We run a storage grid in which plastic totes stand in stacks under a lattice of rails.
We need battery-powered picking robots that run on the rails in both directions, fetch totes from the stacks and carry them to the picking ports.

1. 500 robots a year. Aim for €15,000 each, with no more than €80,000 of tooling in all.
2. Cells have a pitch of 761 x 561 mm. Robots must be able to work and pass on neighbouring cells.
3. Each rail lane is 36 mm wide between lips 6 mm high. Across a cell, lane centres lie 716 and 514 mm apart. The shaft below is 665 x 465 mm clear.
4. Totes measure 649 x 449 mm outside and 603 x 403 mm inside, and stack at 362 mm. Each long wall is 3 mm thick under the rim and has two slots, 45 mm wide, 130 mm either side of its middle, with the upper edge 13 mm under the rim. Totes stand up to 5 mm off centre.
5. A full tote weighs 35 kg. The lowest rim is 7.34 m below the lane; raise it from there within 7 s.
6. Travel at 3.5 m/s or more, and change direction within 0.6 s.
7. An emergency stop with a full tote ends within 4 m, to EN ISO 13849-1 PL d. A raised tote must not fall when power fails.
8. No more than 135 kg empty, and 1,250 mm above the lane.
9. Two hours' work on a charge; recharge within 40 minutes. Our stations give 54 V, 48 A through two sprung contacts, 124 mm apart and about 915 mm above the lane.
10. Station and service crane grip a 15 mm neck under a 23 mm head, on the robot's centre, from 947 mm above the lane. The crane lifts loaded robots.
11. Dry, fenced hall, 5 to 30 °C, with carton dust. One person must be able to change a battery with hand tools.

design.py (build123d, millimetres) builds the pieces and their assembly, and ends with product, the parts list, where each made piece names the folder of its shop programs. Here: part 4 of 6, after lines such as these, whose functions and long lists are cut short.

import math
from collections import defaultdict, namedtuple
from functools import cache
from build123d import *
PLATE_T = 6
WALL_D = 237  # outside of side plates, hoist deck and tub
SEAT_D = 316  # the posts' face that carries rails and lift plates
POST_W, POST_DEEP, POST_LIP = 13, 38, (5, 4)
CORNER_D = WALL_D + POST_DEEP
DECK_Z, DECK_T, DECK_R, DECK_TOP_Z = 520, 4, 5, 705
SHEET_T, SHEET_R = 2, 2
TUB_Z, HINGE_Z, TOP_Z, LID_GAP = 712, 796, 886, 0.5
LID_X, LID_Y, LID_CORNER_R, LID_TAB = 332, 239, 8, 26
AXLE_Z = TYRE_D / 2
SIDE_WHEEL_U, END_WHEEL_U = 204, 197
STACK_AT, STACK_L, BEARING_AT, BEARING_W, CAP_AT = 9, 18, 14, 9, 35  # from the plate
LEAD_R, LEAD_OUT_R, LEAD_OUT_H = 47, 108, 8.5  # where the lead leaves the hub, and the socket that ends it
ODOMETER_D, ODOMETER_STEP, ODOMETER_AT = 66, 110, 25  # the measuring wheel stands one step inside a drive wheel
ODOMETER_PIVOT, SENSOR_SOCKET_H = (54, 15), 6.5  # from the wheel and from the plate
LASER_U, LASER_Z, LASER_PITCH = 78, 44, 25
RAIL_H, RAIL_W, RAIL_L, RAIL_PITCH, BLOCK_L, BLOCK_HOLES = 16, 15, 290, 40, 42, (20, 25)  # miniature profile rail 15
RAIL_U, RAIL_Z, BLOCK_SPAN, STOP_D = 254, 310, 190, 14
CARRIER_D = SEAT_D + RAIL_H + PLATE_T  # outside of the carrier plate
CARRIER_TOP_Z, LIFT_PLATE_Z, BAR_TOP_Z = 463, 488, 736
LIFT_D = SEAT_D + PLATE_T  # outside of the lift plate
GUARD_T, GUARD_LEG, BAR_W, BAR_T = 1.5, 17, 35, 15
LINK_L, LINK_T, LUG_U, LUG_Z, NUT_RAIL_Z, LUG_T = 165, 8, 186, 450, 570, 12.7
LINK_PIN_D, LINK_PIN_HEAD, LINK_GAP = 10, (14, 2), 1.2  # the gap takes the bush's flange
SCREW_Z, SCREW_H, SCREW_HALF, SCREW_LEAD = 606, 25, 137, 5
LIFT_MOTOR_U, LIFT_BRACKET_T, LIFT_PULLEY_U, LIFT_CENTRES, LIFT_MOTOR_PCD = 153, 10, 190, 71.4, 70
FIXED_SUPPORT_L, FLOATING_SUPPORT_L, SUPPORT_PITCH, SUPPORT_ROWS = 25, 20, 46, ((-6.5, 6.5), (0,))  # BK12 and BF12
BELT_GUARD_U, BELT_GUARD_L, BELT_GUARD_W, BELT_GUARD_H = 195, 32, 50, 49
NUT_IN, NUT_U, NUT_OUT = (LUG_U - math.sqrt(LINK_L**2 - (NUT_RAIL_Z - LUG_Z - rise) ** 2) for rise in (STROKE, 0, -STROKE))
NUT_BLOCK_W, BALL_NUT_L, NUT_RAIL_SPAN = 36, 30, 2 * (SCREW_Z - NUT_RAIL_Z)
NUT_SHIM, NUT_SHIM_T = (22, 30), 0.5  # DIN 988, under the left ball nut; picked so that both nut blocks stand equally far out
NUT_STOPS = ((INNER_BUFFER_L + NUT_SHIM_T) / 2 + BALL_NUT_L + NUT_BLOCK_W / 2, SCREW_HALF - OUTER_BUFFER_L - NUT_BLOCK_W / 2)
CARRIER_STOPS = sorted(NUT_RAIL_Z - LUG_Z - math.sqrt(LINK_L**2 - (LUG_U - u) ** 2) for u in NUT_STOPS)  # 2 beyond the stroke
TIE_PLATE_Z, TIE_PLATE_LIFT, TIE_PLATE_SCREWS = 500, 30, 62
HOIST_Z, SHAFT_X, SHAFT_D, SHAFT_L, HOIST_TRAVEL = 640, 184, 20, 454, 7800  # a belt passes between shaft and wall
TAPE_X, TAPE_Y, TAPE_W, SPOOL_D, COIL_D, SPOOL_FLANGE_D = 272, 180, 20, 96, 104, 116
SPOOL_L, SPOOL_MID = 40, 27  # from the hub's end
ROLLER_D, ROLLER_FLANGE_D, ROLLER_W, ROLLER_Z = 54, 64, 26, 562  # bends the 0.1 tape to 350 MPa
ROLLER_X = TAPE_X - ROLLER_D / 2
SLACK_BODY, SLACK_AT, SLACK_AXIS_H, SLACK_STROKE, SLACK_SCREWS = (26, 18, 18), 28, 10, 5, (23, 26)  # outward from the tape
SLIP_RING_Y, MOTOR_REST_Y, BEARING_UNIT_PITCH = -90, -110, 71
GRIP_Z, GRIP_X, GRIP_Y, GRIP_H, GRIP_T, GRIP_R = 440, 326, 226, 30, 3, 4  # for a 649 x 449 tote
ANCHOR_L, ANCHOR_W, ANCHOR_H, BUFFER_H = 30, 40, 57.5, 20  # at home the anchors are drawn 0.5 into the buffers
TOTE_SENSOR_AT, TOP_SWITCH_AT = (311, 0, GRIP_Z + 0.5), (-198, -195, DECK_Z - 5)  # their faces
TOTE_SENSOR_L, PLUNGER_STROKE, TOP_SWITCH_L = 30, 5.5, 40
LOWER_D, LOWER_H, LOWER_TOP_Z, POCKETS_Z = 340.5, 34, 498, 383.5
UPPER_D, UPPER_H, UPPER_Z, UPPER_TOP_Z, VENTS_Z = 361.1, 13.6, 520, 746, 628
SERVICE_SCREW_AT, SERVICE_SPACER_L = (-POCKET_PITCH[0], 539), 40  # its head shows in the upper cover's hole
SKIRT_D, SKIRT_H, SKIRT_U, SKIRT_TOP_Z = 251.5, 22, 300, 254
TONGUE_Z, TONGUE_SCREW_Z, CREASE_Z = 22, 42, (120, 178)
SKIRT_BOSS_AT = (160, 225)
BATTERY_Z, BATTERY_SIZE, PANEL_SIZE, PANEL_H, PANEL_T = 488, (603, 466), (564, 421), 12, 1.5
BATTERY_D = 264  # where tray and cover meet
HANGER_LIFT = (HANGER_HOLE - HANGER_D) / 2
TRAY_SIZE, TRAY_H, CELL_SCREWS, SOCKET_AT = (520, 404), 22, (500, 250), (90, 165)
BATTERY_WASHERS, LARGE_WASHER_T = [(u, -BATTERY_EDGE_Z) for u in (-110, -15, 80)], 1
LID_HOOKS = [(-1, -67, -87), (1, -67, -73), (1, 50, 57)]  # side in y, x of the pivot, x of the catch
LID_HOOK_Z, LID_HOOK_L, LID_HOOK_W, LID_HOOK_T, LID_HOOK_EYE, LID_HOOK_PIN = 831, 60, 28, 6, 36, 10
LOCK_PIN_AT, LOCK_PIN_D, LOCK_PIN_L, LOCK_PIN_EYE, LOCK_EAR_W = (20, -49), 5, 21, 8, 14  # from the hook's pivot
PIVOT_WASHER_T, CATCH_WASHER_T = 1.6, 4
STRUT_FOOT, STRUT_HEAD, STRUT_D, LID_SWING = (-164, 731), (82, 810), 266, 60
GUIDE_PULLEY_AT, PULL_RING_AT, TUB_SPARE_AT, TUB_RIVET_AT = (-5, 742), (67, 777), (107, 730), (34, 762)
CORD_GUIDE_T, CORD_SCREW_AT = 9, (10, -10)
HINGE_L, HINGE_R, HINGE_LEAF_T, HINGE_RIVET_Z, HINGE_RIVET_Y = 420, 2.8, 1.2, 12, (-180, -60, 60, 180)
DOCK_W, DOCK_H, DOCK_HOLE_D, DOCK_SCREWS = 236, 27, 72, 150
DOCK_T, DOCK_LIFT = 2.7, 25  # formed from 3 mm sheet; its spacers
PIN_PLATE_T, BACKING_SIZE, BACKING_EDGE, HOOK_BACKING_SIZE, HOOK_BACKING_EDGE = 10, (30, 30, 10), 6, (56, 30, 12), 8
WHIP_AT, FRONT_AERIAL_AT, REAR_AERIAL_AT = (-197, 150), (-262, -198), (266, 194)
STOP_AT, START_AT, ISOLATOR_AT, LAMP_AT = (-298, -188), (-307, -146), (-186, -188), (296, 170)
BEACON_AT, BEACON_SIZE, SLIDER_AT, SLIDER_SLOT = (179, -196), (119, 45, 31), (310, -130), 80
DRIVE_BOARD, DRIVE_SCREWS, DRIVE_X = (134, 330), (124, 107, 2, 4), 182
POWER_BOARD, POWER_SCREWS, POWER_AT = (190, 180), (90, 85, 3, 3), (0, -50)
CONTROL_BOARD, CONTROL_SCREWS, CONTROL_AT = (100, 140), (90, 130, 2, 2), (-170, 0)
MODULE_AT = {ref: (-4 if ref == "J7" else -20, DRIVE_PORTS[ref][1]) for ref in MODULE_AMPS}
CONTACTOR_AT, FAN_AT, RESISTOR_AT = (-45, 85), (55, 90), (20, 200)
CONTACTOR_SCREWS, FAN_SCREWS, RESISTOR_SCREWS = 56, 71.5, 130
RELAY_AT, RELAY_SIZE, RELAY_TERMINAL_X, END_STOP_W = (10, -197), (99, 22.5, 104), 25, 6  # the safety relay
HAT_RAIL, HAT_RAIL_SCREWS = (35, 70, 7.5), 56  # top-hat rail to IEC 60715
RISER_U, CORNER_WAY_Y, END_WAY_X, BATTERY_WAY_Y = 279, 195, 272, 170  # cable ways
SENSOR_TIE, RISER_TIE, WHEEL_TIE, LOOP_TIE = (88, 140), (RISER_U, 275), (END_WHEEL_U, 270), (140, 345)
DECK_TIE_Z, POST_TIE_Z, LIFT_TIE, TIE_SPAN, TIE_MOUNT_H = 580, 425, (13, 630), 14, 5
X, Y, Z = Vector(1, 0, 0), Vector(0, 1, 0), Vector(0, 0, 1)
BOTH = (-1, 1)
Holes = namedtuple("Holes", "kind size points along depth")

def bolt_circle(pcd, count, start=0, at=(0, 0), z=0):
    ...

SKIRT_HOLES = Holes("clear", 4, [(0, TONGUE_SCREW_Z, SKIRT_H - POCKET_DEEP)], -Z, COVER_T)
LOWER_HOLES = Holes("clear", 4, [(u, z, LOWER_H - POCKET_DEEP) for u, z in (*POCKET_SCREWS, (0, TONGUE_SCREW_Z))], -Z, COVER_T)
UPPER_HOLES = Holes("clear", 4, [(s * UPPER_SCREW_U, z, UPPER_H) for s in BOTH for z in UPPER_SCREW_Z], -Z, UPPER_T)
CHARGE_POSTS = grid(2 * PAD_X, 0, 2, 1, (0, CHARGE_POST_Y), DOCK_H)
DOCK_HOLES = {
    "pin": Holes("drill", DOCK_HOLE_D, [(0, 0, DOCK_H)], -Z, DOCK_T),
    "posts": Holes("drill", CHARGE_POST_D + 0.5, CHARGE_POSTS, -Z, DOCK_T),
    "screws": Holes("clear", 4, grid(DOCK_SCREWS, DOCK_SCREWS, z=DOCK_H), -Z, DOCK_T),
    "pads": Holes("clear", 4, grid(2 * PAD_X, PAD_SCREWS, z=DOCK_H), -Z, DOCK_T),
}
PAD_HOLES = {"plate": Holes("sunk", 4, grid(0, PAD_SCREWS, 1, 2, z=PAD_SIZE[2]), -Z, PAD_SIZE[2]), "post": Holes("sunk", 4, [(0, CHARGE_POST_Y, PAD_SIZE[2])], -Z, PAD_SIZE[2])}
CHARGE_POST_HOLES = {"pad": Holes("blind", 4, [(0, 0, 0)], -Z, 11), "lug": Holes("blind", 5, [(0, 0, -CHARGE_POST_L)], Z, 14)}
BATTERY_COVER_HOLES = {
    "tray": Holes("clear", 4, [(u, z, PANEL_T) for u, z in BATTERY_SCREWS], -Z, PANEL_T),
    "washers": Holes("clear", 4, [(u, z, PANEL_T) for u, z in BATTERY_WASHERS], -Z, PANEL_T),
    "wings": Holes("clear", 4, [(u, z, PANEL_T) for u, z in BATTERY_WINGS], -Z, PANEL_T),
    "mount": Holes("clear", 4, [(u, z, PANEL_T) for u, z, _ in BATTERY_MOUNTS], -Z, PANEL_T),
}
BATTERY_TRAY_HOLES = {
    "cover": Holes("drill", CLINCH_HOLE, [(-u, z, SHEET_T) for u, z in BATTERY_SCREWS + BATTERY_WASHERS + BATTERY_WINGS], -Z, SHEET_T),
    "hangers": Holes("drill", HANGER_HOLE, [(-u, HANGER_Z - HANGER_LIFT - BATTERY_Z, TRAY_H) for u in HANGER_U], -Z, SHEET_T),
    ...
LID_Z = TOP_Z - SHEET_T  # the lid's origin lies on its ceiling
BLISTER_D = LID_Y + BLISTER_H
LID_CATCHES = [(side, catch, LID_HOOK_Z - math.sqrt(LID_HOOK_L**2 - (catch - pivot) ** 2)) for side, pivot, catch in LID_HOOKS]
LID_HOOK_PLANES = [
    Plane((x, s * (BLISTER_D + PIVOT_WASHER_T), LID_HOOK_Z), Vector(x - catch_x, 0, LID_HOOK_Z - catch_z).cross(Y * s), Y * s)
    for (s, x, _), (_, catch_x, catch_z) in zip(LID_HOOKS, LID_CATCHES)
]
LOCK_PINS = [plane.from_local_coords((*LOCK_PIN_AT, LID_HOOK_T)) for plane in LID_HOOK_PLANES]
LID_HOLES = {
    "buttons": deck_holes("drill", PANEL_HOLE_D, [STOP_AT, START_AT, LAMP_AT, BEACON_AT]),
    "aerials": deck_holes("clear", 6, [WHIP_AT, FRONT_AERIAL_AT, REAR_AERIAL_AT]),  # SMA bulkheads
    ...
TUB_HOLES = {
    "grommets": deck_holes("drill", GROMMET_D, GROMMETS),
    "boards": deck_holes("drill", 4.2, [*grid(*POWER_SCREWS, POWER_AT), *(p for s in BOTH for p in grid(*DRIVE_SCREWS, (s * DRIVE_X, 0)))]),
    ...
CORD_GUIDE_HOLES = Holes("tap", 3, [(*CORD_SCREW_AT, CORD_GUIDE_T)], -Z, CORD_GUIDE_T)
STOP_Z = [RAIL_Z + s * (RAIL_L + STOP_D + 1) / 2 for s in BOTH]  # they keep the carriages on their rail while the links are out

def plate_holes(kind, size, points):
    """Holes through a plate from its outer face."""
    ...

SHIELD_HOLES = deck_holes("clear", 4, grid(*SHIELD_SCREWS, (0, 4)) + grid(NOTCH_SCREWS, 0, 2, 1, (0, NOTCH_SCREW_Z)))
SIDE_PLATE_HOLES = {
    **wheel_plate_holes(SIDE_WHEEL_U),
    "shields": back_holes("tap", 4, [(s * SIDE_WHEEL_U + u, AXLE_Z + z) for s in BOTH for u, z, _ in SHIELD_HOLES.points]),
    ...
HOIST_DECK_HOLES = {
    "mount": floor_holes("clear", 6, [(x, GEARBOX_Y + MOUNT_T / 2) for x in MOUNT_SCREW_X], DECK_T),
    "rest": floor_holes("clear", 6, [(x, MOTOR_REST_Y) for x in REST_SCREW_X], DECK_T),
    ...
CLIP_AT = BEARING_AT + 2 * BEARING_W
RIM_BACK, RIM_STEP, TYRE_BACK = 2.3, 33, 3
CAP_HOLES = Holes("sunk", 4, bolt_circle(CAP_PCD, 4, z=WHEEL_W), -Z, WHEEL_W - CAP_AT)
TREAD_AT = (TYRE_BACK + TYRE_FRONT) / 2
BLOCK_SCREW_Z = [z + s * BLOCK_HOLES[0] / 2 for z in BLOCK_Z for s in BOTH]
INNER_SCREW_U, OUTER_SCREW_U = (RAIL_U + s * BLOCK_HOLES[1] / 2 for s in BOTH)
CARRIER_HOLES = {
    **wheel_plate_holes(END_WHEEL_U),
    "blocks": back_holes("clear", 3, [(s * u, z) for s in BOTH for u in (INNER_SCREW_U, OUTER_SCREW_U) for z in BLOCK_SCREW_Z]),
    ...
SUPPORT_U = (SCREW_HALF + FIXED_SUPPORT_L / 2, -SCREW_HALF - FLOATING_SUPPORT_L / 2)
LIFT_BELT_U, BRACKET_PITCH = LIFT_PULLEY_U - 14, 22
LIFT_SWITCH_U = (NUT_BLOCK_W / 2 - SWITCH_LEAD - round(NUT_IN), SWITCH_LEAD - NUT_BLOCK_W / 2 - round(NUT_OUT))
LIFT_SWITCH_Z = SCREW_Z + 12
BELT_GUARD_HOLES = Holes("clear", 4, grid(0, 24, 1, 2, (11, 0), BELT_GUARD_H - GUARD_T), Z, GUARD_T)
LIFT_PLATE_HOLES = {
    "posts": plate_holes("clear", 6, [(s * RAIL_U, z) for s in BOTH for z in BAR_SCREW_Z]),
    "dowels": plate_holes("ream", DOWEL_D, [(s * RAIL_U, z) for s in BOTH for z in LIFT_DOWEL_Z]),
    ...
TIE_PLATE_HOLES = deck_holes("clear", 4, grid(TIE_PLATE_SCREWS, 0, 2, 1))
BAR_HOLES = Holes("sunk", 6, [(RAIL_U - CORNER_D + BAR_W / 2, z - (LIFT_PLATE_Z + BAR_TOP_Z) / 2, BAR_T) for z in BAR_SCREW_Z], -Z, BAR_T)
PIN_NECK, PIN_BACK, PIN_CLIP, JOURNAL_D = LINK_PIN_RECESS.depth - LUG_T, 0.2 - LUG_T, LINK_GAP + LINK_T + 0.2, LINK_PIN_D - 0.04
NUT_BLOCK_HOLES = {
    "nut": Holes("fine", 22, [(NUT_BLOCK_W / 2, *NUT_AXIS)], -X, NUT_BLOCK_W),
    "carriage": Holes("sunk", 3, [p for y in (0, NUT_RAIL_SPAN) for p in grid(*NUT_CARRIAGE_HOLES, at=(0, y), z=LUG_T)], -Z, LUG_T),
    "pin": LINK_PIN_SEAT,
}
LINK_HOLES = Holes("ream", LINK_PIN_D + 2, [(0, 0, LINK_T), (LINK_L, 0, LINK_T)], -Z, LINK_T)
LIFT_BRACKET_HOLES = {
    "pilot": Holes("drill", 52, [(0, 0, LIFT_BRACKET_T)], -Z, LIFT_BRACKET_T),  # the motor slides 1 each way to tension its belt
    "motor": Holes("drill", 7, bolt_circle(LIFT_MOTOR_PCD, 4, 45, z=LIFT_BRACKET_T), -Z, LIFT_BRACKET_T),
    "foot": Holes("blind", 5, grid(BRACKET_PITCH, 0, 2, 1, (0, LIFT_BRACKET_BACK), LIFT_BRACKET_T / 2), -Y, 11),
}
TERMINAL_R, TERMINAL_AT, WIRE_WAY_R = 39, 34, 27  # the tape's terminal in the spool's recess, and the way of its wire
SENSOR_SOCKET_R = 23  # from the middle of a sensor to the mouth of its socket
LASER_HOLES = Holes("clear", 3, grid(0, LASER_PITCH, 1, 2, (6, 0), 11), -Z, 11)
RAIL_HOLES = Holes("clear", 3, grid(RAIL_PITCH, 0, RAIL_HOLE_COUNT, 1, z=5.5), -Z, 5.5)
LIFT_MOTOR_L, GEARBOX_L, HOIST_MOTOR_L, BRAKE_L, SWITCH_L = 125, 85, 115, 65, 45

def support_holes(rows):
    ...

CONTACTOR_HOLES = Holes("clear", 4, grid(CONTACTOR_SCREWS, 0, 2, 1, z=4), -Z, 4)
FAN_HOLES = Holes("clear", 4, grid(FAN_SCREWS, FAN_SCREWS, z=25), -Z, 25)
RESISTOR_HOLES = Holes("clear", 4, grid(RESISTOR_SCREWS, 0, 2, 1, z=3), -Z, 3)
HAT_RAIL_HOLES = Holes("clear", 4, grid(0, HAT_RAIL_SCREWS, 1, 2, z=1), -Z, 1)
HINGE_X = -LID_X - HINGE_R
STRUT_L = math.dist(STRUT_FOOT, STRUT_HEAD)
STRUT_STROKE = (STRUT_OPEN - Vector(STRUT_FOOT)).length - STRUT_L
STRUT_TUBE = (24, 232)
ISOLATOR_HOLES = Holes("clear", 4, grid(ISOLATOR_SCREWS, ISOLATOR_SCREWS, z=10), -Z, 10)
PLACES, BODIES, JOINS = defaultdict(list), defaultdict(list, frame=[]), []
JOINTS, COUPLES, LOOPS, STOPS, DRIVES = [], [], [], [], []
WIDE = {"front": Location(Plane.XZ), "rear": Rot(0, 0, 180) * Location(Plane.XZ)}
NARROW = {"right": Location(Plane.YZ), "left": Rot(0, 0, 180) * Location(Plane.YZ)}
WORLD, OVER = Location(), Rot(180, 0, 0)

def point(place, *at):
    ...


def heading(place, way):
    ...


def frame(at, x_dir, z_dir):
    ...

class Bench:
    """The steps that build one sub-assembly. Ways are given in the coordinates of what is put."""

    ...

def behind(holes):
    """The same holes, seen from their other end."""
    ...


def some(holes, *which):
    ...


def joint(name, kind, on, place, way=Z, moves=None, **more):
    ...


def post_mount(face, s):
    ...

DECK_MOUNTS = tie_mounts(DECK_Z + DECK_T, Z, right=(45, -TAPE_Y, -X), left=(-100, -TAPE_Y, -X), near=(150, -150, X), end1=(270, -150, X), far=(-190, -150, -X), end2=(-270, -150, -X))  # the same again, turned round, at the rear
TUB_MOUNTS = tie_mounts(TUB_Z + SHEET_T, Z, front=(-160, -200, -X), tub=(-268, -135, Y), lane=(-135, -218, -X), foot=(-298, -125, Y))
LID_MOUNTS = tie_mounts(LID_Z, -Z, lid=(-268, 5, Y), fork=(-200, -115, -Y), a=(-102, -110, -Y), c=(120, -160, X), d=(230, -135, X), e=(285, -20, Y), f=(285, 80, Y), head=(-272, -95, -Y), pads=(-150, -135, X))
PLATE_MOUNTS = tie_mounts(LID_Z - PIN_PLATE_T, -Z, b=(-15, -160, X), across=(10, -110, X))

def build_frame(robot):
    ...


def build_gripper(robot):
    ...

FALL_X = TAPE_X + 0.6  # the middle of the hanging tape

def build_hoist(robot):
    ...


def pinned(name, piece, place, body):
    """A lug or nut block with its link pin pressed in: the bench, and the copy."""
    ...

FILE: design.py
def build_lift(robot, side, face):
    """The lift plate with its screw and motor, the carrier under it and the links between them."""
    screw, rotor, carrier = f"{side} lift", f"{side} lift rotor", f"{side} carrier"
    lift, plate = Bench(f"{side} lift unit"), face * Pos(0, 0, SEAT_D)
    lift.put("Lift plate", plate)
    motor_axis = face * frame((LIFT_MOTOR_U, SCREW_Z, LIFT_D + SCREW_H - LIFT_CENTRES), Y, X)
    motor = Bench(f"{side} lift motor unit")
    motor.put("Lift motor bracket", motor_axis)
    servo = motor.unit({"Lift motor": None, "Lift motor shaft": rotor}, motor_axis * Rot(0, 0, -90), -Z)
    motor.fasten("Button screw M5x16", motor_axis, LIFT_BRACKET_HOLES["motor"])
    place = motor_axis * Rot(0, 0, -90) * Pos(0, 0, 2 * LIFT_BELT_U - LIFT_PULLEY_U - LIFT_MOTOR_U)
    pinion = motor.put("Lift pinion", place, body=rotor)
    motor.set_screw("Set screw M4x5", place, 3.5, 10, rotor)
    lift.take(motor, face, -Z)
    lift.fasten("Sunk screw M5x16", plate, LIFT_PLATE_HOLES["bracket"])
    for u in LIFT_SWITCH_U:
        lift.put("Proximity switch", face * Pos(u, LIFT_SWITCH_Z, LIFT_D + 8.5) * OVER)
        lift.put("Sensor nut", face * Pos(u, LIFT_SWITCH_Z, SEAT_D) * OVER)
    nuts = {s: f"{side} nut {k + 1}" for k, s in enumerate(BOTH)}
    rail = face * Pos(0, NUT_RAIL_Z, LIFT_D)
    for track in (rail, rail * Pos(0, NUT_RAIL_SPAN)):  # the upper one is tightened as the nut blocks line it up
        lift.put("Nut rail", track)
        lift.fasten("Cap screw M3x10", track, RAIL_HOLES)
        for s, nut in nuts.items():
            lift.put("Nut carriage", track * Pos(s * NUT_U, 0), X * s, 100, nut)
    spindle, axis = Bench(f"{side} spindle", screw), face * frame((0, SCREW_Z, LIFT_D + SCREW_H), Y, X)
    ball_screw, buffers = spindle.put("Ball screw", axis), {}
    for s, nut in nuts.items():
        seat = axis * frame((0, 0, s * (NUT_U - NUT_BLOCK_W / 2)), X, Z * -s)
        if s < 0:
            ball_nut = spindle.put("Left ball nut", seat * Pos(0, 0, NUT_SHIM_T), -Z, 180, nut)
            spindle.put("Ball nut shim", seat, -Z, 180, nut)
        else:
            ball_nut = spindle.put("Right ball nut", seat, -Z, 180, nut)
        bridge, block = pinned(f"{nut} block", "Nut block", rail * Pos(s * NUT_U, 0, RAIL_H), nut)
        spindle.take(bridge, rail, X * s, 150)
        buffers[s] = spindle.put("Outer lift buffer", axis * frame((0, 0, s * (NUT_U + NUT_BLOCK_W / 2)), X, Z * s), Z, 110, nut, glue=block)
        if s < 0:
            buffers[0] = spindle.put("Inner lift buffer", seat * Pos(0, 0, NUT_SHIM_T + BALL_NUT_L), Z, 230, nut, glue=ball_nut)
        joint(nut, "slide", "frame", rail * Pos(s * NUT_U, 0, RAIL_H), X * s, range=[u - NUT_U for u in NUT_STOPS])
        COUPLES.append({"follows": nut, "drive": screw, "ratio": SCREW_LEAD / 360, "between": [ball_nut, ball_screw], "unit": True, "left": s < 0})
    fixed, _ = spindle.unit({"Fixed support": "frame", "Fixed support rings": None}, axis * Pos(0, 0, SUPPORT_U[0]), Z, 70)
    floating, ring = spindle.unit({"Floating support": "frame", "Floating support ring": None}, axis * Pos(0, 0, SUPPORT_U[1]), -Z)
    JOINS.append([ring, ball_screw, "press"])
    STOPS.append({"joint": nuts[-1], "at": NUT_STOPS[0] - NUT_U, "between": [buffers[0], ball_nut]})
    STOPS.extend({"joint": nuts[s], "at": NUT_STOPS[1] - NUT_U, "between": [buffers[s], support]} for s, support in zip(BOTH, (floating, fixed)))
    spindle.put("Small circlip", axis * Pos(0, 0, SUPPORT_U[1]) * OVER, snap=ball_screw)
    spindle.put("Spindle nut", axis * Pos(0, 0, SCREW_HALF + FIXED_SUPPORT_L + 0.5))
    place = axis * Pos(0, 0, LIFT_PULLEY_U) * Rot(0, 180, 0)
    wheel = spindle.put("Lift pulley", place, -Z)
    spindle.set_screw("Set screw M4x5", place, 3.5, 9.5)
    lift.take(spindle, face)
    for s, nut in nuts.items():
        lift.fasten("Sunk screw M3x16", rail * Pos(s * NUT_U, 0, RAIL_H), NUT_BLOCK_HOLES["carriage"], body=nut)
    for u, rows in zip(SUPPORT_U, SUPPORT_ROWS):
        lift.fasten("Cap screw M6x40", axis * Pos(0, 0, u), support_holes(rows))
    belt = lift.lay("Lift belt", face * frame((LIFT_BELT_U, SCREW_Z, LIFT_D + SCREW_H), -Z, X), "threaded")  # an endless belt, put on together with its pulley
    guard = face * Pos(BELT_GUARD_U, SCREW_Z, LIFT_D + BELT_GUARD_H) * OVER
    lift.put("Belt guard", guard, -Z)
    lift.fasten("Button screw M4x8", guard, BELT_GUARD_HOLES)
    lift.fasten(f"Hex standoff {TIE_PLATE_LIFT}", plate, some(LIFT_PLATE_HOLES["standoffs"], 0, 1))
    ties = face * Pos(0, TIE_PLATE_Z, LIFT_D + TIE_PLATE_LIFT)
    lift.put("Tie plate", ties)
    lift.fasten("Button screw M4x8", ties, TIE_PLATE_HOLES)
    lift.fasten("Service spacer", plate, LIFT_PLATE_HOLES["service"])
    lift.fasten("Cap screw M8x55", plate, LIFT_PLATE_HOLES["service"], SERVICE_SPACER_L, travel=70)
    robot.take(lift, face, Z, 120)
    robot.fasten("Sunk screw M6x16", plate, some(LIFT_PLATE_HOLES["rib"], 1 if side == "right" else 0))
    for s in BOTH:
        bar = face * Pos(s * (CORNER_D - BAR_W / 2), (LIFT_PLATE_Z + BAR_TOP_Z) / 2, LIFT_D) * Rot(0, 0, 90 - 90 * s)
        robot.put("Frame bar", bar)
        robot.fasten("Sunk screw M6x30", bar, BAR_HOLES)
        upright = face * frame((s * RAIL_U, RAIL_Z, SEAT_D), Y, Z)
        robot.put("Profile rail", upright)
        robot.fasten("Cap screw M3x12", upright, RAIL_HOLES)
        for e in BOTH:
            robot.put("Rail carriage", upright * Pos(-e * BLOCK_SPAN / 2, 0), -X, 440, carrier)
        robot.fasten("Lift stop", face, Holes("tap", 5, [(s * RAIL_U, z, SEAT_D) for z in STOP_Z], -Z, POST_W))
    inside = face * Pos(0, 0, CARRIER_D - PLATE_T)
    robot.put("Carrier plate", inside, body=carrier)
    for s, guard in zip(BOTH, ("Left edge guard", "Right edge guard")):
        robot.put(guard, face * Pos(s * CORNER_D, 0, CARRIER_D), body=carrier)
        robot.fasten("Washer screw M3x10", inside, plate_holes("clear", 3, [(s * INNER_SCREW_U, z) for z in BLOCK_SCREW_Z]), body=carrier)
        robot.fasten("Washer screw M3x12", inside, plate_holes("clear", 3, [(s * OUTER_SCREW_U, z) for z in BLOCK_SCREW_Z]), GUARD_T, carrier)
        lug, _ = pinned(f"{side} lug {(s + 3) // 2}", "Link lug", face * Pos(s * LUG_U, LUG_Z, CARRIER_D), carrier)
        robot.take(lug, face)
    robot.fasten("Sunk screw M5x16", inside, CARRIER_HOLES["lugs"], body=carrier)
    for k, (s, nut) in enumerate(nuts.items()):
        name = f"{side} link {k + 1}"
        place = face * frame((s * NUT_U, NUT_RAIL_Z, CARRIER_D + LUG_T), (s * (LUG_U - NUT_U), LUG_Z - NUT_RAIL_Z, 0), Z)
        link = Bench(f"{name} unit", name)
        bar = link.put("Lift link", place * Pos(0, 0, LINK_GAP))
        link.fasten("Link bush", place * Pos(0, 0, LINK_GAP), behind(LINK_HOLES), press=bar)
        robot.take(link, place)
        for eye, body in ((place, nut), (place * Pos(LINK_L, 0), carrier)):
            robot.put("Small circlip", eye * Pos(0, 0, PIN_CLIP), body=body, snap=copy_at("Link pin", eye))
        joint(name, "hinge", nut, place * Pos(0, 0, 5), range=sorted((12 * s, -16 * s)))
        LOOPS.append({"between": [name, carrier], "at": point(place, LINK_L, 0, 5), "axis": heading(place, Z)})
    joint(carrier, "slide", "frame", face * Pos(RAIL_U, RAIL_Z, SEAT_D + RAIL_H), Y, range=CARRIER_STOPS)
    joint(screw, "hinge", "frame", axis, -Z, range=[LIFT_UP, LIFT_DOWN])
    joint(rotor, "hinge", "frame", motor_axis, -Z)
    COUPLES.append({"follows": rotor, "drive": screw, "between": [pinion, wheel], "belt": belt})
    DRIVES.append({"joint": screw, "by": servo, "rated": 1.2, "peak": 3.6, "speed": 9000, "brake": True})


LIFT_UP, LIFT_DOWN = (math.trunc((u - NUT_U) * 360 / SCREW_LEAD) for u in (NUT_IN, NUT_OUT))  # turns of the screw, in degrees


def build_wheel(robot, name, place, on, sense, shielded):
    """A hub motor, built and spun on the bench, then bolted on from inside."""
    rim_unit = Bench(f"{name} rim", name)
    rim = rim_unit.put("Wheel rim", place)
    rim_unit.lay("Tyre", place, "poured", overmould=rim)  # injected onto the primed rim
    rotor = rim_unit.put("Wheel rotor", place, -Z, glue=rim)
    rim_unit.put("Motor seal", place * Pos(0, 0, RIM_BACK), -Z, press=rim)
    cap_unit = Bench(f"{name} cap", name)
    cap = cap_unit.put("Wheel cap", place)
    for z in (BEARING_AT + BEARING_W, BEARING_AT):
        outer, _ = cap_unit.unit({"Wheel bearing outer ring": None, "Wheel bearing inner ring": on}, place * Pos(0, 0, z), -Z)
        JOINS.append([outer, cap, "press"])
    cap_unit.put("Bore circlip", place * Pos(0, 0, BEARING_AT) * OVER, snap=cap)
    cap_unit.put("Cap seal", place * Pos(0, 0, 33), -Z)
    rim_unit.take(cap_unit, place)
    rim_unit.fasten("Sunk screw M4x10", place, CAP_HOLES)
    wheel = Bench(f"{name} unit", on)
    hub = wheel.put("Wheel hub", place)
    axle = wheel.put("Stub axle", place, -Z, press=hub)
    stator, *_, header = wheel.unit({"Wheel stator": None, "Wheel windings": None, "Hall board": None, "Motor header": None}, place)
    JOINS.extend([bonded, hub, "glue"] for bonded in (stator, header))
    wheel.put("Lead duct", place, -Z, glue=hub)
    if shielded:
        wheel.put("Wheel shield", place)
    wheel.take(rim_unit, place)
    wheel.put("Axle circlip", place * Pos(0, 0, CLIP_AT), snap=axle)
    wheel.put("Hub plug", place, body=name, press=cap)
    robot.take(wheel, place)
    joint(name, "hinge", on, place * Pos(0, 0, TREAD_AT), Z * sense)
    DRIVES.append({"joint": name, "by": [stator, rotor], "rated": 3.5, "peak": 7.5, "speed": 2870})


# face, distance of the plate's outside, wheel position, body, hole patterns
WHEEL_PLATES = {
    **{side: (face, WALL_D, SIDE_WHEEL_U, "frame", SIDE_PLATE_HOLES) for side, face in WIDE.items()},
    **{side: (face, CARRIER_D, END_WHEEL_U, f"{side} carrier", CARRIER_HOLES) for side, face in NARROW.items()},
}
MEASURED = ("front", "left")


def build_running_gear(robot):
    for side, (face, d, wheel_u, body, holes) in WHEEL_PLATES.items():
        inside = face * Pos(0, 0, d - PLATE_T)
        for k, s in enumerate(BOTH):
            axle = face * Pos(s * wheel_u, AXLE_Z, d)
            build_wheel(robot, f"{side} wheel {k + 1}", axle, body, 1 if side in ("rear", "left") else -1, side in WIDE)
            if side in WIDE:
                robot.fasten("Black screw M4x8", axle, SHIELD_HOLES)
        robot.fasten("Sunk screw M6x16", inside, holes["wheels"], body=body)
        laser = face * Pos(LASER_U, LASER_Z, d)
        robot.put("Rail laser", laser, body=body)
        robot.fasten("Cap screw M3x16", laser, LASER_HOLES, body=body)
        if side in MEASURED:
            name, place = f"{side} measuring wheel", face * Pos(ODOMETER_STEP - wheel_u, ODOMETER_D / 2, d)
            odometer = Bench(f"{name} unit", name)
            arm, pivot = f"{side} measuring arm", place * Pos(ODOMETER_PIVOT)
            odometer.step([odometer.copy("Encoder pivot", pivot, body), odometer.copy("Rail encoder", place, arm), odometer.copy("Rail encoder shaft", place)], place)
            odometer.put("Measuring wheel", place * Pos(0, 0, ODOMETER_AT))
            odometer.put("Measuring tread", place * Pos(0, 0, ODOMETER_AT + 5))
            odometer.put("Button screw M5x12", place * Pos(0, 0, ODOMETER_AT + 10))
            robot.take(odometer, place)
            robot.fasten("Sunk screw M6x16", inside, holes["encoder"], body=body)
            joint(arm, "hinge", body, pivot * Pos(0, 0, 10), -Z, range=[0, 3], holds_by="load")  # off the rail it drops 2 degrees more, to its stop
            joint(name, "hinge", arm, place * Pos(0, 0, 15))


def build_hangers(robot):
    deck = Pos(0, 0, DECK_Z)
    for holes in (HOIST_DECK_HOLES[f"hangers {s}"] for s in BOTH):
        robot.fasten("Washer M5", deck, holes)
        robot.fasten("Shoulder screw 6x10", deck, holes, 1)
        robot.fasten("Thin nut M5", deck, behind(holes), travel=10)


def build_tub(robot):
    tub, place = Bench("tub unit"), Pos(0, 0, TUB_Z)
    sheet = tub.put("Tub", place)
    for name in ("fan", "contactor", "resistor", "relay", "cover -1", "cover 1"):
        tub.clinch(place, TUB_HOLES[name], sheet)
    for s, *at in LID_CATCHES:
        tub.back("Hook backing", at, s, WALL_D, -Z, sheet)
    tub.back("Backing plate", STRUT_FOOT, -1, WALL_D, Z, sheet)
    tub.fasten("Short rivet", place, TUB_HOLES["rivet"])
    tub.fasten("Grommet", place, TUB_HOLES["grommets"])
    for turn_round in (0, 180):
        tub.board("Drive board", place * Rot(0, 0, turn_round) * Pos(DRIVE_X, 0), DRIVE_SCREWS, sheet, MODULE_AT)
    tub.fasten("Button screw M3x6", place, behind(TUB_HOLES["modules"]))  # on thermal paste: the tub is their heat sink
    tub.board("Power board", place * Pos(POWER_AT), POWER_SCREWS, sheet)
    tub.stick(TUB_MOUNTS.values(), sheet)
    for piece, at, holes, screw in (("Contactor", CONTACTOR_AT, CONTACTOR_HOLES, "M4x8"), ("Fan", FAN_AT, FAN_HOLES, "M4x30"), ("Braking resistor", RESISTOR_AT, RESISTOR_HOLES, "M4x8")):
        tub.put(piece, place * Pos(*at, SHEET_T), Z, 100)
        tub.fasten(f"Button screw {screw}", place * Pos(*at, SHEET_T), holes)
    relay, seat = Bench("safety relay unit"), place * Pos(*RELAY_AT, SHEET_T)
    rail = relay.put("Hat rail", seat)
    relay.put("Safety relay", seat, Y)
    for s in BOTH:
        relay.put("Rail end stop", seat * Pos(0, s * (RELAY_SIZE[1] + END_STOP_W) / 2), Y * s, clamp=rail)
    tub.take(relay, seat, Z, 100)
    tub.fasten("Button screw M4x8", seat, HAT_RAIL_HOLES)
    for s, face in zip(BOTH, WIDE.values()):
        holes, guide = TUB_HOLES[f"guide {s}"], face * Pos(-s * GUIDE_PULLEY_AT[0], GUIDE_PULLEY_AT[1], WALL_D)
        tub.put("Cord guide", guide)
        tub.fasten("Black screw M3x6", guide, CORD_GUIDE_HOLES)
        tub.fasten("Button screw M6x20", place, holes, CORD_GUIDE_T)
        tub.fasten("Nut M6", place, behind(holes), travel=15)
    tub.put("Pull ring", WIDE["front"] * Pos(*PULL_RING_AT, WALL_D))
    tub.put("Foot stud", WIDE["front"] * Pos(*STRUT_FOOT, WALL_D))
    tub.fasten("Nut M6", place, behind(some(TUB_HOLES["strut"], 1)), travel=15)
    robot.take(tub, place, Z, 100)
    for s in BOTH:
        robot.fasten("Button screw M5x12", place, behind(TUB_HOLES[f"posts {s}"]))


def build_batteries(robot):
    for side, face in WIDE.items():
        middle = face * Pos(0, BATTERY_Z, BATTERY_D)
        battery, tray = Bench(f"{side} battery"), middle * Rot(0, 180, 0)
        battery.clinch(tray, behind(BATTERY_TRAY_HOLES["cover"]), battery.put("Battery tray", tray))
        battery.unit({"Cell holder": None, "Battery cells": None, "Battery manager": None}, middle * Pos(0, 0, SHEET_T - TRAY_H))
        battery.fasten("Button screw M5x12", tray, BATTERY_TRAY_HOLES["cells"])
        battery.put("Battery cover", middle)
        battery.fasten("Button screw M4x8", middle, BATTERY_COVER_HOLES["tray"])
        battery.fasten("Large washer M4", middle, BATTERY_COVER_HOLES["washers"])
        battery.fasten("Button screw M4x8", middle, BATTERY_COVER_HOLES["washers"], LARGE_WASHER_T)
        battery.fasten("Wing screw M4x8", middle, BATTERY_COVER_HOLES["wings"])
        robot.take(battery, middle)
        robot.by_path(middle, Y * HANGER_LIFT, Z * 60)  # it hangs behind the heads of two studs until its screws are in
        robot.fasten("Black screw M4x12", middle, BATTERY_COVER_HOLES["mount"])


DOCK = Pos(0, 0, TOP_Z + DOCK_LIFT + DOCK_T - DOCK_H)  # it stands on its spacers, not on its rim


def build_dock(lid):
    dock = Bench("dock unit", "lid")
    dock.put("Docking plate", DOCK)
    for x, y, z in CHARGE_POSTS:
        pad, post = DOCK * Pos(x, 0, z), DOCK * Pos(x, y, z)
        dock.put("Charge pad", pad)
        dock.fasten("Sunk screw M4x10", pad, PAD_HOLES["plate"])
        dock.put("Charge post", post, -Z)
        dock.fasten("Sunk screw M4x12", pad, PAD_HOLES["post"])
        dock.fasten("Button screw M5x12", post, CHARGE_POST_HOLES["lug"])
    dock.fasten("Nut M4", DOCK, behind(DOCK_HOLES["pads"]))
    lid.take(dock, DOCK, Z, 150)
    lid.fasten("Button screw M4x8", DOCK, DOCK_HOLES["screws"])


def build_lid(robot):
    lid, place, deck = Bench("lid unit", "lid"), Pos(0, 0, LID_Z), Pos(0, 0, TOP_Z)
    sheet = lid.put("Lid", place)
    lid.board("Controller board", deck * Pos(CONTROL_AT) * OVER, CONTROL_SCREWS, sheet)
    lid.stick(LID_MOUNTS.values(), sheet)
    lid.clinch(place, LID_HOLES["isolator screws"], sheet)
    lid.fasten("Post grommet", place, LID_HOLES["charge posts"])
    for name in ("top rivets", "wall rivets"):
        lid.fasten("Short rivet", place, LID_HOLES[name])
    lid.fasten("Lid knob", place, LID_HOLES["knob"])
    lid.fasten("Nut M4", place, behind(LID_HOLES["knob"]), travel=15)
    lid.stick(PLATE_MOUNTS.values(), lid.put("Pin plate", place * Pos(0, 0, -PIN_PLATE_T), -Z, 100))
    lid.fasten(f"Hex standoff {DOCK_LIFT}", place, LID_HOLES["dock"])
    lid.put("Lifting pin", deck)
    lid.put("Nut M16", place * Pos(0, 0, -PIN_PLATE_T) * OVER)
    build_dock(lid)
    for at, parts in ((STOP_AT, ("Stop button", "Stop button head")), (START_AT, ("Start button", "Start button head")), (LAMP_AT, ("Lamp", "Lamp dome"))):
        lid.unit(dict.fromkeys(parts), deck * Pos(at))
        lid.put(f"{parts[0]} block", deck * Pos(at), -Z, 90)
    lid.unit({"Whip aerial": None, "Ground disc": None}, deck * Pos(WHIP_AT))
    lid.put("Front aerial", deck * Pos(FRONT_AERIAL_AT) * Rot(0, 0, 70))
    lid.put("Rear aerial", deck * Pos(REAR_AERIAL_AT))
    lid.fasten("Aerial nut", place, behind(LID_HOLES["aerials"]))
    lid.put("Isolator", deck * Pos(ISOLATOR_AT))
    lid.fasten("Button screw M4x16", deck * Pos(ISOLATOR_AT), ISOLATOR_HOLES)
    lid.put("Beacon receiver", deck * Pos(BEACON_AT))
    lid.fasten("Button screw M4x8", place, behind(LID_HOLES["beacon"]))
    switch = lid.put("Mode switch", deck * Pos(SLIDER_AT), -Z, 110)
    lid.fasten("Button screw M4x8", place, LID_HOLES["slider"])
    lid.put("Mode knob", deck * Pos(SLIDER_AT), press=switch)
    hinge = frame((-LID_X, 0, HINGE_Z), Z, -X)
    lid.unit({"Moving hinge leaf": None, "Fixed hinge leaf": "frame"}, hinge)
    lid.fasten("Rivet", place, LID_HOLES["hinge"], HINGE_LEAF_T)
    released = {}
    for k, ((s, x, _), plane) in enumerate(zip(LID_HOOKS, LID_HOOK_PLANES)):
        name, pivot = f"lid hook {k + 1}", Location(plane)
        hook = Bench(f"{name} unit", "lid")
        hook.put("Shoulder screw 10x8", pivot)
        washer = hook.put("Wave washer", pivot * Pos(0, 0, LID_HOOK_T), -Z)
        arm = hook.put("Lid hook", pivot, -Z, body=name)
        hook.put("Washer M8", pivot * Pos(0, 0, -PIVOT_WASHER_T), -Z)
        lid.back("Hook backing", (x, LID_HOOK_Z), s, BLISTER_D, X * math.copysign(1, x), sheet)
        lid.take(hook, pivot)
        released[name] = 26
        joint(name, "hinge", "lid", pivot * Pos(0, 0, LID_HOOK_T / 2), range=[0, 327], holds_by=[washer, arm])
    strut = WIDE["front"] * frame((*STRUT_FOOT, STRUT_D), Z, Vector(STRUT_HEAD) - Vector(STRUT_FOOT))
    lid.back("Backing plate", STRUT_HEAD, -1, BLISTER_D, Z, sheet)
    lid.put("Head stud", WIDE["front"] * Pos(*STRUT_HEAD, BLISTER_D))
    robot.take(lid, place)
    robot.fasten("Rivet", Pos(0, 0, TUB_Z), TUB_HOLES["hinge"], HINGE_LEAF_T)
    for s, x, z in LID_CATCHES:
        seat = frame((x, s * WALL_D, z), -Z, Y * s)
        robot.put("Catch washer", seat)
        robot.by_path(seat, X * 31, Z * 40)  # slid up behind the hook
    for s in BOTH:
        robot.fasten("Shoulder screw 10x10", Pos(0, 0, TUB_Z), TUB_HOLES[f"catches {s}"], CATCH_WASHER_T)
    for k, ((s, *_), at) in enumerate(zip(LID_HOOKS, LOCK_PINS)):
        name, seat = f"lock pin {k + 1}", frame(at, X * -s, Y * s)
        robot.put("Ring lock pin" if s > 0 else "Lock pin", seat, body=name)
        joint(name, "slide", "frame", seat, range=[0, LOCK_PIN_L + 10], loose=True)
    tube, _, piston = robot.unit({"Gas spring tube": "strut", "Gas spring socket": "strut", "Gas spring rod": "strut rod"}, strut, X)
    joint("lid", "hinge", "frame", Pos(HINGE_X, 0, HINGE_Z), -Y, range=[0, LID_SWING], after=released, holds_by=[tube, piston])
    joint("strut", "hinge", "frame", strut, X, range=[0, 70])
    joint("strut rod", "slide", "strut", strut * Pos(0, 0, STRUT_TUBE[1]), range=[0, round(STRUT_STROKE, 2)])
    LOOPS.append({"between": ["strut rod", "lid"], "at": point(strut, 0, 0, STRUT_L), "axis": heading(strut, X)})
    STOPS.extend([{"joint": "lid", "at": 0, "between": [sheet, "Left post-1"]}, {"joint": "lid", "at": LID_SWING, "between": [piston, tube]}])


def build_covers(robot):
    for side, face in WIDE.items():
        skirt, place = Bench(f"{side} skirt unit"), face * Pos(0, 0, SKIRT_D)
        shell = skirt.put(f"{side.title()} skirt", place)
        for s in BOTH:
            skirt.put("Skirt boss", face * Pos(s * SKIRT_BOSS_AT[0], SKIRT_BOSS_AT[1], WALL_D), -Z, glue=shell)
        robot.put("Hex standoff 30", face * Pos(0, TONGUE_SCREW_Z, WALL_D))
        robot.take(skirt, face)
        robot.fasten("Sunk screw M5x16", face * Pos(0, 0, WALL_D - PLATE_T), SIDE_PLATE_HOLES["bosses"])
        robot.fasten("Wing screw M4x8", place, SKIRT_HOLES)
    for (side, face), s in zip(NARROW.items(), (1, -1)):
        carrier, plate = f"{side} carrier", face * Pos(0, 0, SEAT_D)
        robot.fasten("Hex standoff 30", face * Pos(0, 0, CARRIER_D - PLATE_T), behind(CARRIER_HOLES["standoffs"]), body=carrier)
        robot.put(f"{side.title()} lower cover", face * Pos(0, 0, LOWER_D), body=carrier)
        robot.fasten("Wing screw M4x8", face * Pos(0, 0, LOWER_D), LOWER_HOLES, body=carrier)
        robot.fasten("Hex standoff 50", plate, some(LIFT_PLATE_HOLES["standoffs"], 2, 3))
        robot.fasten("Hex standoff 40", Pos(0, 0, TUB_Z), TUB_HOLES[f"cover {s}"])
        robot.put("Upper cover", face * Pos(0, 0, UPPER_D))
        robot.fasten("Flat wing screw M4x8", face * Pos(0, 0, UPPER_D), UPPER_HOLES)


def build_robot():
    robot = Bench("robot")
    build_frame(robot)
    build_hoist(robot)
    for side, face in NARROW.items():
        build_lift(robot, side, face)
    build_running_gear(robot)
    build_gripper(robot)
    build_tub(robot)
    build_batteries(robot)
    build_lid(robot)
    build_covers(robot)
    return robot.steps


def hoist_tapes():
    """Both drums turn the same way: the right tapes leave their spools' outer side, the left ones their underside."""
    tapes = []
    for y in (TAPE_Y, -TAPE_Y):
        for s, leaves, meets in ((1, 23, [23]), (-1, 270, [90, 120, 150])):
            spool = bolt_circle(COIL_D + 1.2, 1, leaves, (s * SHAFT_X, HOIST_Z))
            roller = [at for angle in meets for at in bolt_circle(ROLLER_D + 1.2, 1, angle, (s * ROLLER_X, ROLLER_Z))]
            way = [["frame", [round(x, 1), y, round(z, 1)]] for x, z, _ in spool + roller]
            way += [["frame", [s * FALL_X, y, ROLLER_Z], [0, 0, -1]], ["gripper", [s * FALL_X, y, GRIP_Z + GRIP_T + ANCHOR_H], [0, 0, -1]]]
            for here, there in zip(way[:-2], way[1:]):
                here.append(list((Vector(there[1]) - Vector(here[1])).normalized()))
            tapes.append({"d": 1, "finish": "stainless steel", "through": way})
    return tapes


def lanyard():
    """From the front lock pin over the gas spring to the cord guide."""
    eye, (x, z) = LOCK_PINS[0] - Y * LOCK_PIN_EYE, GUIDE_PULLEY_AT
    round_strut = (((x - 43, -STRUT_D - 2, z + 38), (1, -0.6, 0)), ((x - 25, -STRUT_D - 10.3, z + 32), (1, 0, -0.4)), ((x - 5, -STRUT_D - 1, z + 26), (1, 0.8, -0.3)))
    into_groove = (((x + 18.5, -WALL_D - 4.5, z + 13), (0, 0.1, -1)), ((x + 18, -WALL_D - 4.5, z), (0, 0, -1)))
    way = [("lock pin 1", eye, (1, -0.7, 0.1)), *(("frame", *step) for step in round_strut + into_groove)]
    return {"d": 1.5, "finish": "stainless steel", "through": [[body, [round(v, 1) for v in at], list(along)] for body, at, along in way]}


# ---------------------------------------------------------------- wiring

HARNESSES = []
COLOURS = ["brown", "white", "blue", "black", "yellow", "green", "grey", "pink", "violet", "red", "orange", "turquoise"]


def copy_at(piece, place):
    """The name of the copy that lies nearest."""
    gaps = [(at.position - place.position).length for at in PLACES[piece]]
    return f"{piece}-{gaps.index(min(gaps)) + 1}"


def port(board, ref, **more):
    return {"board": board, "ref": ref, "keyed": "label, and a length that reaches only its own socket", **more}


def terminal(piece, by, place, at, out, row=None, **more):
    across = {"row": heading(place, row)} if row else {}
    return {"on": copy_at(piece, place * Pos(at)), "by": by, "at": point(place, *at), "out": heading(place, out), **across, **more}


def tie(piece, place, at, along):
    return {"tie": copy_at(piece, place * Pos(at)), "at": point(place, *at), "along": heading(place, along)}


def mounted(place, bundle):
    return tie("Tie mount", place, (0, 0, TIE_MOUNT_H + bundle / 2), X)


def taped(x, y, along, z=LID_Z, on="Lid-1"):
    """An aerial's thin lead, under the lid."""
    return {"by": "tape", "on": on, "at": [x, y, z - 1.2], "along": along}


def cable(kind, d, to, cores):
    """From the board's plug. cores: net, pin, and for a loaded one its amps and section."""
    rows = [[net, str(pin), str(k + 1), COLOURS[k] + (f" {load[1]} mm2" if load else ""), load[0] if load else 0.05] for k, (net, pin, *load) in enumerate(cores)]
    return {"kind": kind, "d": d, "from": "plug", "to": to, "cores": rows}


def wires(to, size, amps, cores, same_pins=False):
    """Single wires from the board's plug. cores: net and pin."""
    colours = {"GND": "black", "+24V": "orange", "+48V": "red", "BAT": "red", "PACK1": "red", "PACK2": "red"}
    return [[net, f"plug.{pin}", f"{to}.{pin if same_pins else k + 1}", f"{size} {colours.get(net, COLOURS[pin % len(COLOURS)])}", amps] for k, (net, pin) in enumerate(cores)]


def can_pair(to, *pins):
    cores = [[net, str(pin), str(pin), colour, 0.05] for net, pin, colour in zip(("CANH", "CANL"), pins, ("yellow", "green"))]
    return [{"kind": "2x0.25 twisted-pair cable", "d": 4.2, "from": "plug", "to": to, "cores": cores}]


def harness(name, ends, runs, after="@tub unit", **more):
    HARNESSES.append({"name": name, "after": after, "ends": ends, "runs": runs, **more})

def wire_wheel(side, s):
    """One hub motor, with the rail sensor beside it."""
    face, d, wheel_u, *_ = WHEEL_PLATES[side]
    board = copy_at("Drive board", face * Pos(s * wheel_u, AXLE_Z, d))
    ends = {"motor": terminal("Lead duct", "M12 8", face, (s * wheel_u, AXLE_Z + LEAD_OUT_R, d + LEAD_OUT_H), Y, amps=6)}  # Y-coded to IEC 61076-2-113: signals on 1 to 4, power on 5 to 8
    if side in WIDE:
        plate, channel = "Side plate", 1 if s > 0 else 4
        ends["motor"]["exit"] = heading(face, X * s)  # an angled plug
        holds = {"meet": tie(plate, face, (s * RISER_U, RISER_TIE[1], d + 5), Y), "post": mounted(post_mount(face, s), 10), "deck": tie("Hoist deck", face, (s * RISER_U, DECK_TIE_Z, d + 5), Y)}
        way = [(RISER_U, 640, 225), (RISER_U, 695, CORNER_WAY_Y), (RISER_U, 730, CORNER_WAY_Y), (238, 795, 140)]
        runs = [["motor", 105, "meet", 160, "post", 165, "deck", 365, *(point(face, s * u, z, out) for u, z, out in way), "plug"]]
        branch = [290, point(face, s * 125, 235, d + 5), point(face, s * 175, 252, d + 5), point(face, s * 255, 245, d + 5)]
    else:
        plate, channel = "Carrier plate", 3 if s > 0 else 2
        holds = {
            "meet": tie(plate, face, (s * WHEEL_TIE[0], WHEEL_TIE[1], d + 5), Y),
            "loop": tie(plate, face, (s * LOOP_TIE[0], LOOP_TIE[1], d + 5), X * -s),
            "post": tie("Tie plate", face, (s * LIFT_TIE[0], TIE_PLATE_Z, LIFT_D + TIE_PLATE_LIFT - 5), Y),
            "back": tie("Lift plate", face, (s * LIFT_TIE[0], LIFT_TIE[1], SEAT_D - 5), Y),
        }
        way = [(10, 700, END_WAY_X + 3), (10, 730, END_WAY_X), (27, 785, 235)]
        through = [point(face, s * LIFT_TIE[0], z, out) for z, out in ((537, LIFT_D), (575, 303))]
        runs = [["motor", 43, "meet", 110, "loop", 260, "post", 155, *through, "back", 255, *(point(face, s * u, z, out) for u, z, out in way), "plug"]]
        branch = [185]
    net = f"W{channel}_"
    cores = [*((net + hall, k + 4) for k, hall in enumerate("ABC")), ("+5V", 7)]
    cores = [*((*core, 0.05, 0.14) for core in cores), *((net + phase, k + 1, 4.7, 0.75) for k, phase in enumerate("UVW")), ("GND", 8, 0.05, 0.75)]
    cables = [cable("4x0.75 + 4x0.14 screened flex cable", 6.9, "motor", cores)]  # the screen round the signal cores ends on pin 13
    if s > 0:
        ends["sensor"] = terminal("Rail laser", "M8 4", face, (LASER_U, LASER_Z + SENSOR_SOCKET_R, d + SENSOR_SOCKET_H), Y)
    elif side in MEASURED:
        ends["sensor"] = terminal("Rail encoder", "M8 4", face, (ODOMETER_STEP - wheel_u, ODOMETER_D / 2 + SENSOR_SOCKET_R, d + SENSOR_SOCKET_H), Y)
    if "sensor" in ends:
        cores = [("FIELD", 9), (net + "IN2", 12), ("GND", 10), (net + "IN1", 11)]  # pins 1 to 4 to IEC 60947-5-2
        holds["low"] = tie(plate, face, (s * SENSOR_TIE[0], SENSOR_TIE[1], d + 2.5), Y)
        runs.append(["sensor", 47 if s > 0 else 56, "low", *branch, "meet"])
        cables.append(cable("4x0.14 flex cable", 3.9, "sensor", cores))
    harness(f"{side} wheel {(s + 3) // 2}", {"plug": port(board, f"J{channel + 1}"), **ends}, runs, holds=holds, cables=cables)


def wire_lift(side, face):
    ends = {
        "plug": port(copy_at("Drive board", face * Pos(0, 0, SEAT_D)), "J6"),
        "motor": terminal("Lift motor", "lead", face, (LIFT_MOTOR_U - 116, SCREW_Z + 33, LIFT_D + SCREW_H - LIFT_CENTRES), -X),
    }
    runs = [["plug", 182, point(face, 0, 788, 232), point(face, 0, 730, END_WAY_X - 6), "fork", 70, "motor"]]
    cores = [*((f"LIFT_{phase}", k + 1, 5.5, 1.0) for k, phase in enumerate("UVW")), ("LIFT_A", 4), ("LIFT_B", 5), ("+5V", 6), ("GND", 7), ("BRAKES", 8, 0.3, 0.14), ("LIFT_BRAKE", 9, 0.3, 0.14)]
    cables = [cable("3x1.0 + 6x0.14 screened servo cable", 7, "motor", cores)]  # the screen round the signal pairs ends on pin 10
    for k, (u, length) in enumerate(zip(LIFT_SWITCH_U, (105, 170))):
        name = f"switch{k + 1}"
        ends[name] = terminal("Proximity switch", "lead", face, (u, LIFT_SWITCH_Z, LIFT_D + 8.5 - SWITCH_L), -Z)
        runs.append(["fork", length, point(face, -14, LIFT_SWITCH_Z + 28, END_WAY_X - 14), point(face, u + 10, LIFT_SWITCH_Z + 4, END_WAY_X - 10), name])
        cables.append(cable("3x0.14 cable", 3.5, name, [("FIELD", 11 + 3 * k), ("GND", 12 + 3 * k), (f"LIFT_IN{k + 1}", 13 + 3 * k)]))
    harness(f"{side} lift", ends, runs, holds={"fork": {"at": point(face, 0, 685, END_WAY_X - 6), "along": -Z}}, cables=cables)


def slack_leads(half):
    """Ends, holds, runs and cables from the fork under a battery's grommet to the two slack switches of that side."""
    ends = {f"slack{k}": terminal("Slack switch", "lead", half, (s * (TAPE_X + SLACK_AT + 7), SLACK_BODY[1] / 2 - TAPE_Y, DECK_Z + DECK_T + SLACK_AXIS_H), Y) for k, s in ((1, 1), (2, -1))}
    holds = {name: mounted(half * at, 6.5 if name in ("right", "left") else 3.5) for name, at in DECK_MOUNTS.items()}
    holds["fork"] = {"at": point(half, SOCKET_AT[0] + 8, 2 - BATTERY_WAY_Y, 680), "along": -Z}
    runs = [["fork", 180, point(half, 103, -160, 580), "near", 121, "end1", 50, "slack1"], ["fork", 185, "right", 147, "left", 100, "far", 81, "end2", 50, "slack2"]]
    cables = [cable("2x0.14 cable", 3.5, "slack1", [("FIELD", 10), ("TAUT", 11)]), cable("2x0.14 cable", 3.5, "slack2", [("TAUT", 12), ("HOIST_IN2", 13)])]
    return ends, holds, runs, cables


def wire_hoist():
    x, y = SOCKET_AT[0], -BATTERY_WAY_Y  # the grommet
    ends = {"plug": port("Drive board-1", "J7"), "motor": terminal("Hoist brake", "lead", WORLD, (46, -150, HOIST_Z + 8), X)}
    cores = [*((f"HOIST_{phase}", k + 1, 13, 2.5) for k, phase in enumerate("UVW")), ("GND", 4)]
    harness("hoist motor", ends, [["plug", 255, [110, -146, 788], [x - 7, y + 4, 735], [x - 7, y + 4, 700], "motor"]], cables=[cable("4x2.5 flex cable", 9, "motor", cores)])
    ends, holds, runs, cables = slack_leads(Rot(0, 0, 180))
    run = ["plug", 160, [-125, 162, 776], [-x - 8, -y - 2, 730], "fork"]
    harness("rear slack switches", {"plug": port("Drive board-2", "J8"), **ends}, [run, *runs], holds=holds, cables=cables)
    ends, holds, runs, cables = slack_leads(WORLD)
    ends |= {
        "plug": port("Drive board-1", "J8"),
        "tapes": port("Power board-1", "J9"),
        "brake": terminal("Hoist brake", "lead", WORLD, (46, -150, HOIST_Z - 8), X),
        "feed": terminal("Slip ring", "lead", WORLD, (SHAFT_X - 27, SLIP_RING_Y - 16, HOIST_Z), -X),
        "return": terminal("Slip ring", "lead", WORLD, (27 - SHAFT_X, SLIP_RING_Y - 16, HOIST_Z), X),
        "top": terminal("Top switch", "lead", WORLD, Vector(TOP_SWITCH_AT) + Z * TOP_SWITCH_L, Z),
    }
    runs += [
        ["plug", 160, [125, -162, 776], [x + 8, y + 2, 730], "fork", 80, "brake"],
        ["tapes", 190, [82, -125, 775], [x + 4, y + 10, 730], "fork", 105, "feed"],
        ["left", 125, [-175, -191, 572], "top"],
        ["left", 160, [-122, -145, 575], "return"],
    ]
    cables += [
        cable("6x0.25 twisted-pair cable", 5.5, "brake", [("HOIST_A", 1), ("HOIST_B", 2), ("+5V", 3), ("GND", 4), ("BRAKES", 5, 0.5, 0.25), ("HOIST_BRAKE", 6, 0.5, 0.25)]),
        cable("3x0.14 cable", 3.5, "top", [("FIELD", 7), ("GND", 8), ("HOIST_IN1", 9)]),
    ]
    leads = [["TAPE", "tapes.1", "feed.1", "AWG20 orange", 1.2], ["RETURN", "tapes.2", "return.1", "AWG20 black", 1.2]]
    harness("hoist signals", ends, runs, holds=holds, cables=cables, wires=leads)
    for s, name, net, colour in ((1, "right drum", "TAPE", "orange"), (-1, "left drum", "RETURN", "black")):
        spool = frame((s * SHAFT_X, SPOOL_MID - TAPE_Y, HOIST_Z), -Z, -Y)
        ends = {"ring": terminal("Slip ring rotor", "lead", spool, (0, 12.5, -21), Z), "tape": terminal("Tape coil", "solder", spool, (0, TERMINAL_R, TERMINAL_AT), -Y)}
        run = ["ring", 70, *(point(spool, 0, WIRE_WAY_R, z) for z in (0, 14, 28)), "tape"]
        harness(name, ends, [run], ends["tape"]["on"], wires=[[net, "ring.1", "tape.1", f"AWG20 silicone {colour}", 1.2]])


def wire_supply():
    power = "Power board-1"
    for k, (s, (side, face)) in enumerate(zip((1, -1), WIDE.items()), 1):
        u, z = SOCKET_AT[0], BATTERY_Z + SOCKET_AT[1]
        ends = {"plug": port(power, f"J{k}"), "pack": terminal("Battery manager", "Mini-Fit 2x4", face, (u, z, BATTERY_D + SHEET_T - TRAY_H - 8), -Z, X)}
        run = ["plug", (235, 340)[k - 1], point(face, 72, 785, 145), *(point(face, u, height, BATTERY_WAY_Y + 8) for height in (730, 695)), "pack"]
        poles = [*((f"PACK{k}", pin) for pin in (1, 2, 3)), *(("GND", pin) for pin in (5, 6, 7))]
        harness(f"{side} battery", ends, [{"via": run, "cover": "braid"}], wires=wires("pack", "AWG16", 8, poles, True), cables=can_pair("pack", 4, 8))
        ends = {"plug": port(power, f"J{k + 3}"), "drive": port(f"Drive board-{k}", "J1")}
        poles = [*(("+48V", pin) for pin in (1, 2, 3)), *(("GND", pin) for pin in (7, 8, 9))]
        run = ["plug", 125, [s * 98, -15, 792], "drive"]
        leads = wires("drive", "AWG16", 5, poles, True) + wires("drive", "AWG22", 0.9, [("STO", 5), ("RUN", 6), ("LOGIC", 12)], True)
        harness(f"bus {k}", ends, [{"via": run, "cover": "braid"}], wires=leads, cables=can_pair("drive", 4, 10))
    floor = Pos(0, 0, TUB_Z + SHEET_T)
    ends = {"plug": port(power, "J3"), "poles": terminal("Contactor", "ferrule", floor, (*CONTACTOR_AT, 52), Z, -X, pitch=20)}
    harness("contactor", ends, [["plug", 235, [-22, 25, 825], "poles"]], wires=wires("poles", "6 mm2 silicone", 24, [("+48V", 1), ("BAT", 2)]))
    ends = {
        "plug": port(power, "J6"),
        "coil": terminal("Contactor", "lead", floor * Pos(CONTACTOR_AT), (10, -23, 20), -Y, X),
        "fan": terminal("Fan", "lead", floor * Pos(FAN_AT), (-15, -40, 15), -Y, X),
    }
    leads = wires("coil", "AWG22", 0.2, [("SAFE", 1), ("COIL", 2), ("START", 5), ("CHECK", 6)]) + wires("fan", "AWG22", 0.1, [("+24V", 3), ("GND", 4)])
    harness("coil and fan", ends, [["plug", 80, "coil"], ["plug", 55, "fan"]], wires=leads)
    top = floor * Pos(*RELAY_AT, HAT_RAIL[2] - 4 + RELAY_SIZE[2])
    ends = {"plug": port(power, "J10"), **{name: terminal("Safety relay", "ferrule", top, (s * RELAY_TERMINAL_X, 0, 0), Z, X, pitch=5) for name, s in zip(("inputs", "outputs"), BOTH)}}
    inputs = [(net, pin, 0.15, 0.25) for pin, net in enumerate(("+24V", "GND", "TEST1", "LOOP1", "TEST2", "LOOP2", "RESET"), 1)]
    outputs = [(net, pin, 1.5, 0.34) for pin, net in enumerate(("+24V", "RUN", "+24V", "SAFE", "+24V", "STO"), 8)]
    runs = [["plug", 180, [-22, -160, 855], "inputs"], ["plug", 190, [5, -160, 850], "outputs"]]
    harness("safety relay", ends, runs, cables=[cable("7x0.25 flex cable", 5.4, "inputs", inputs), cable("6x0.34 flex cable", 5.8, "outputs", outputs)])
    ends = {"plug": port("Drive board-2", "J7"), "load": terminal("Braking resistor", "lead", floor * Pos(RESISTOR_AT), (8 - RESISTOR_SCREWS / 2, 0, 13), -X, Y)}
    harness("braking resistor", ends, [["plug", 185, [-120, 185, 775], "load"]], wires=wires("load", "AWG16 silicone", 4, [("HOIST_U", 1), ("GND", 4)]))
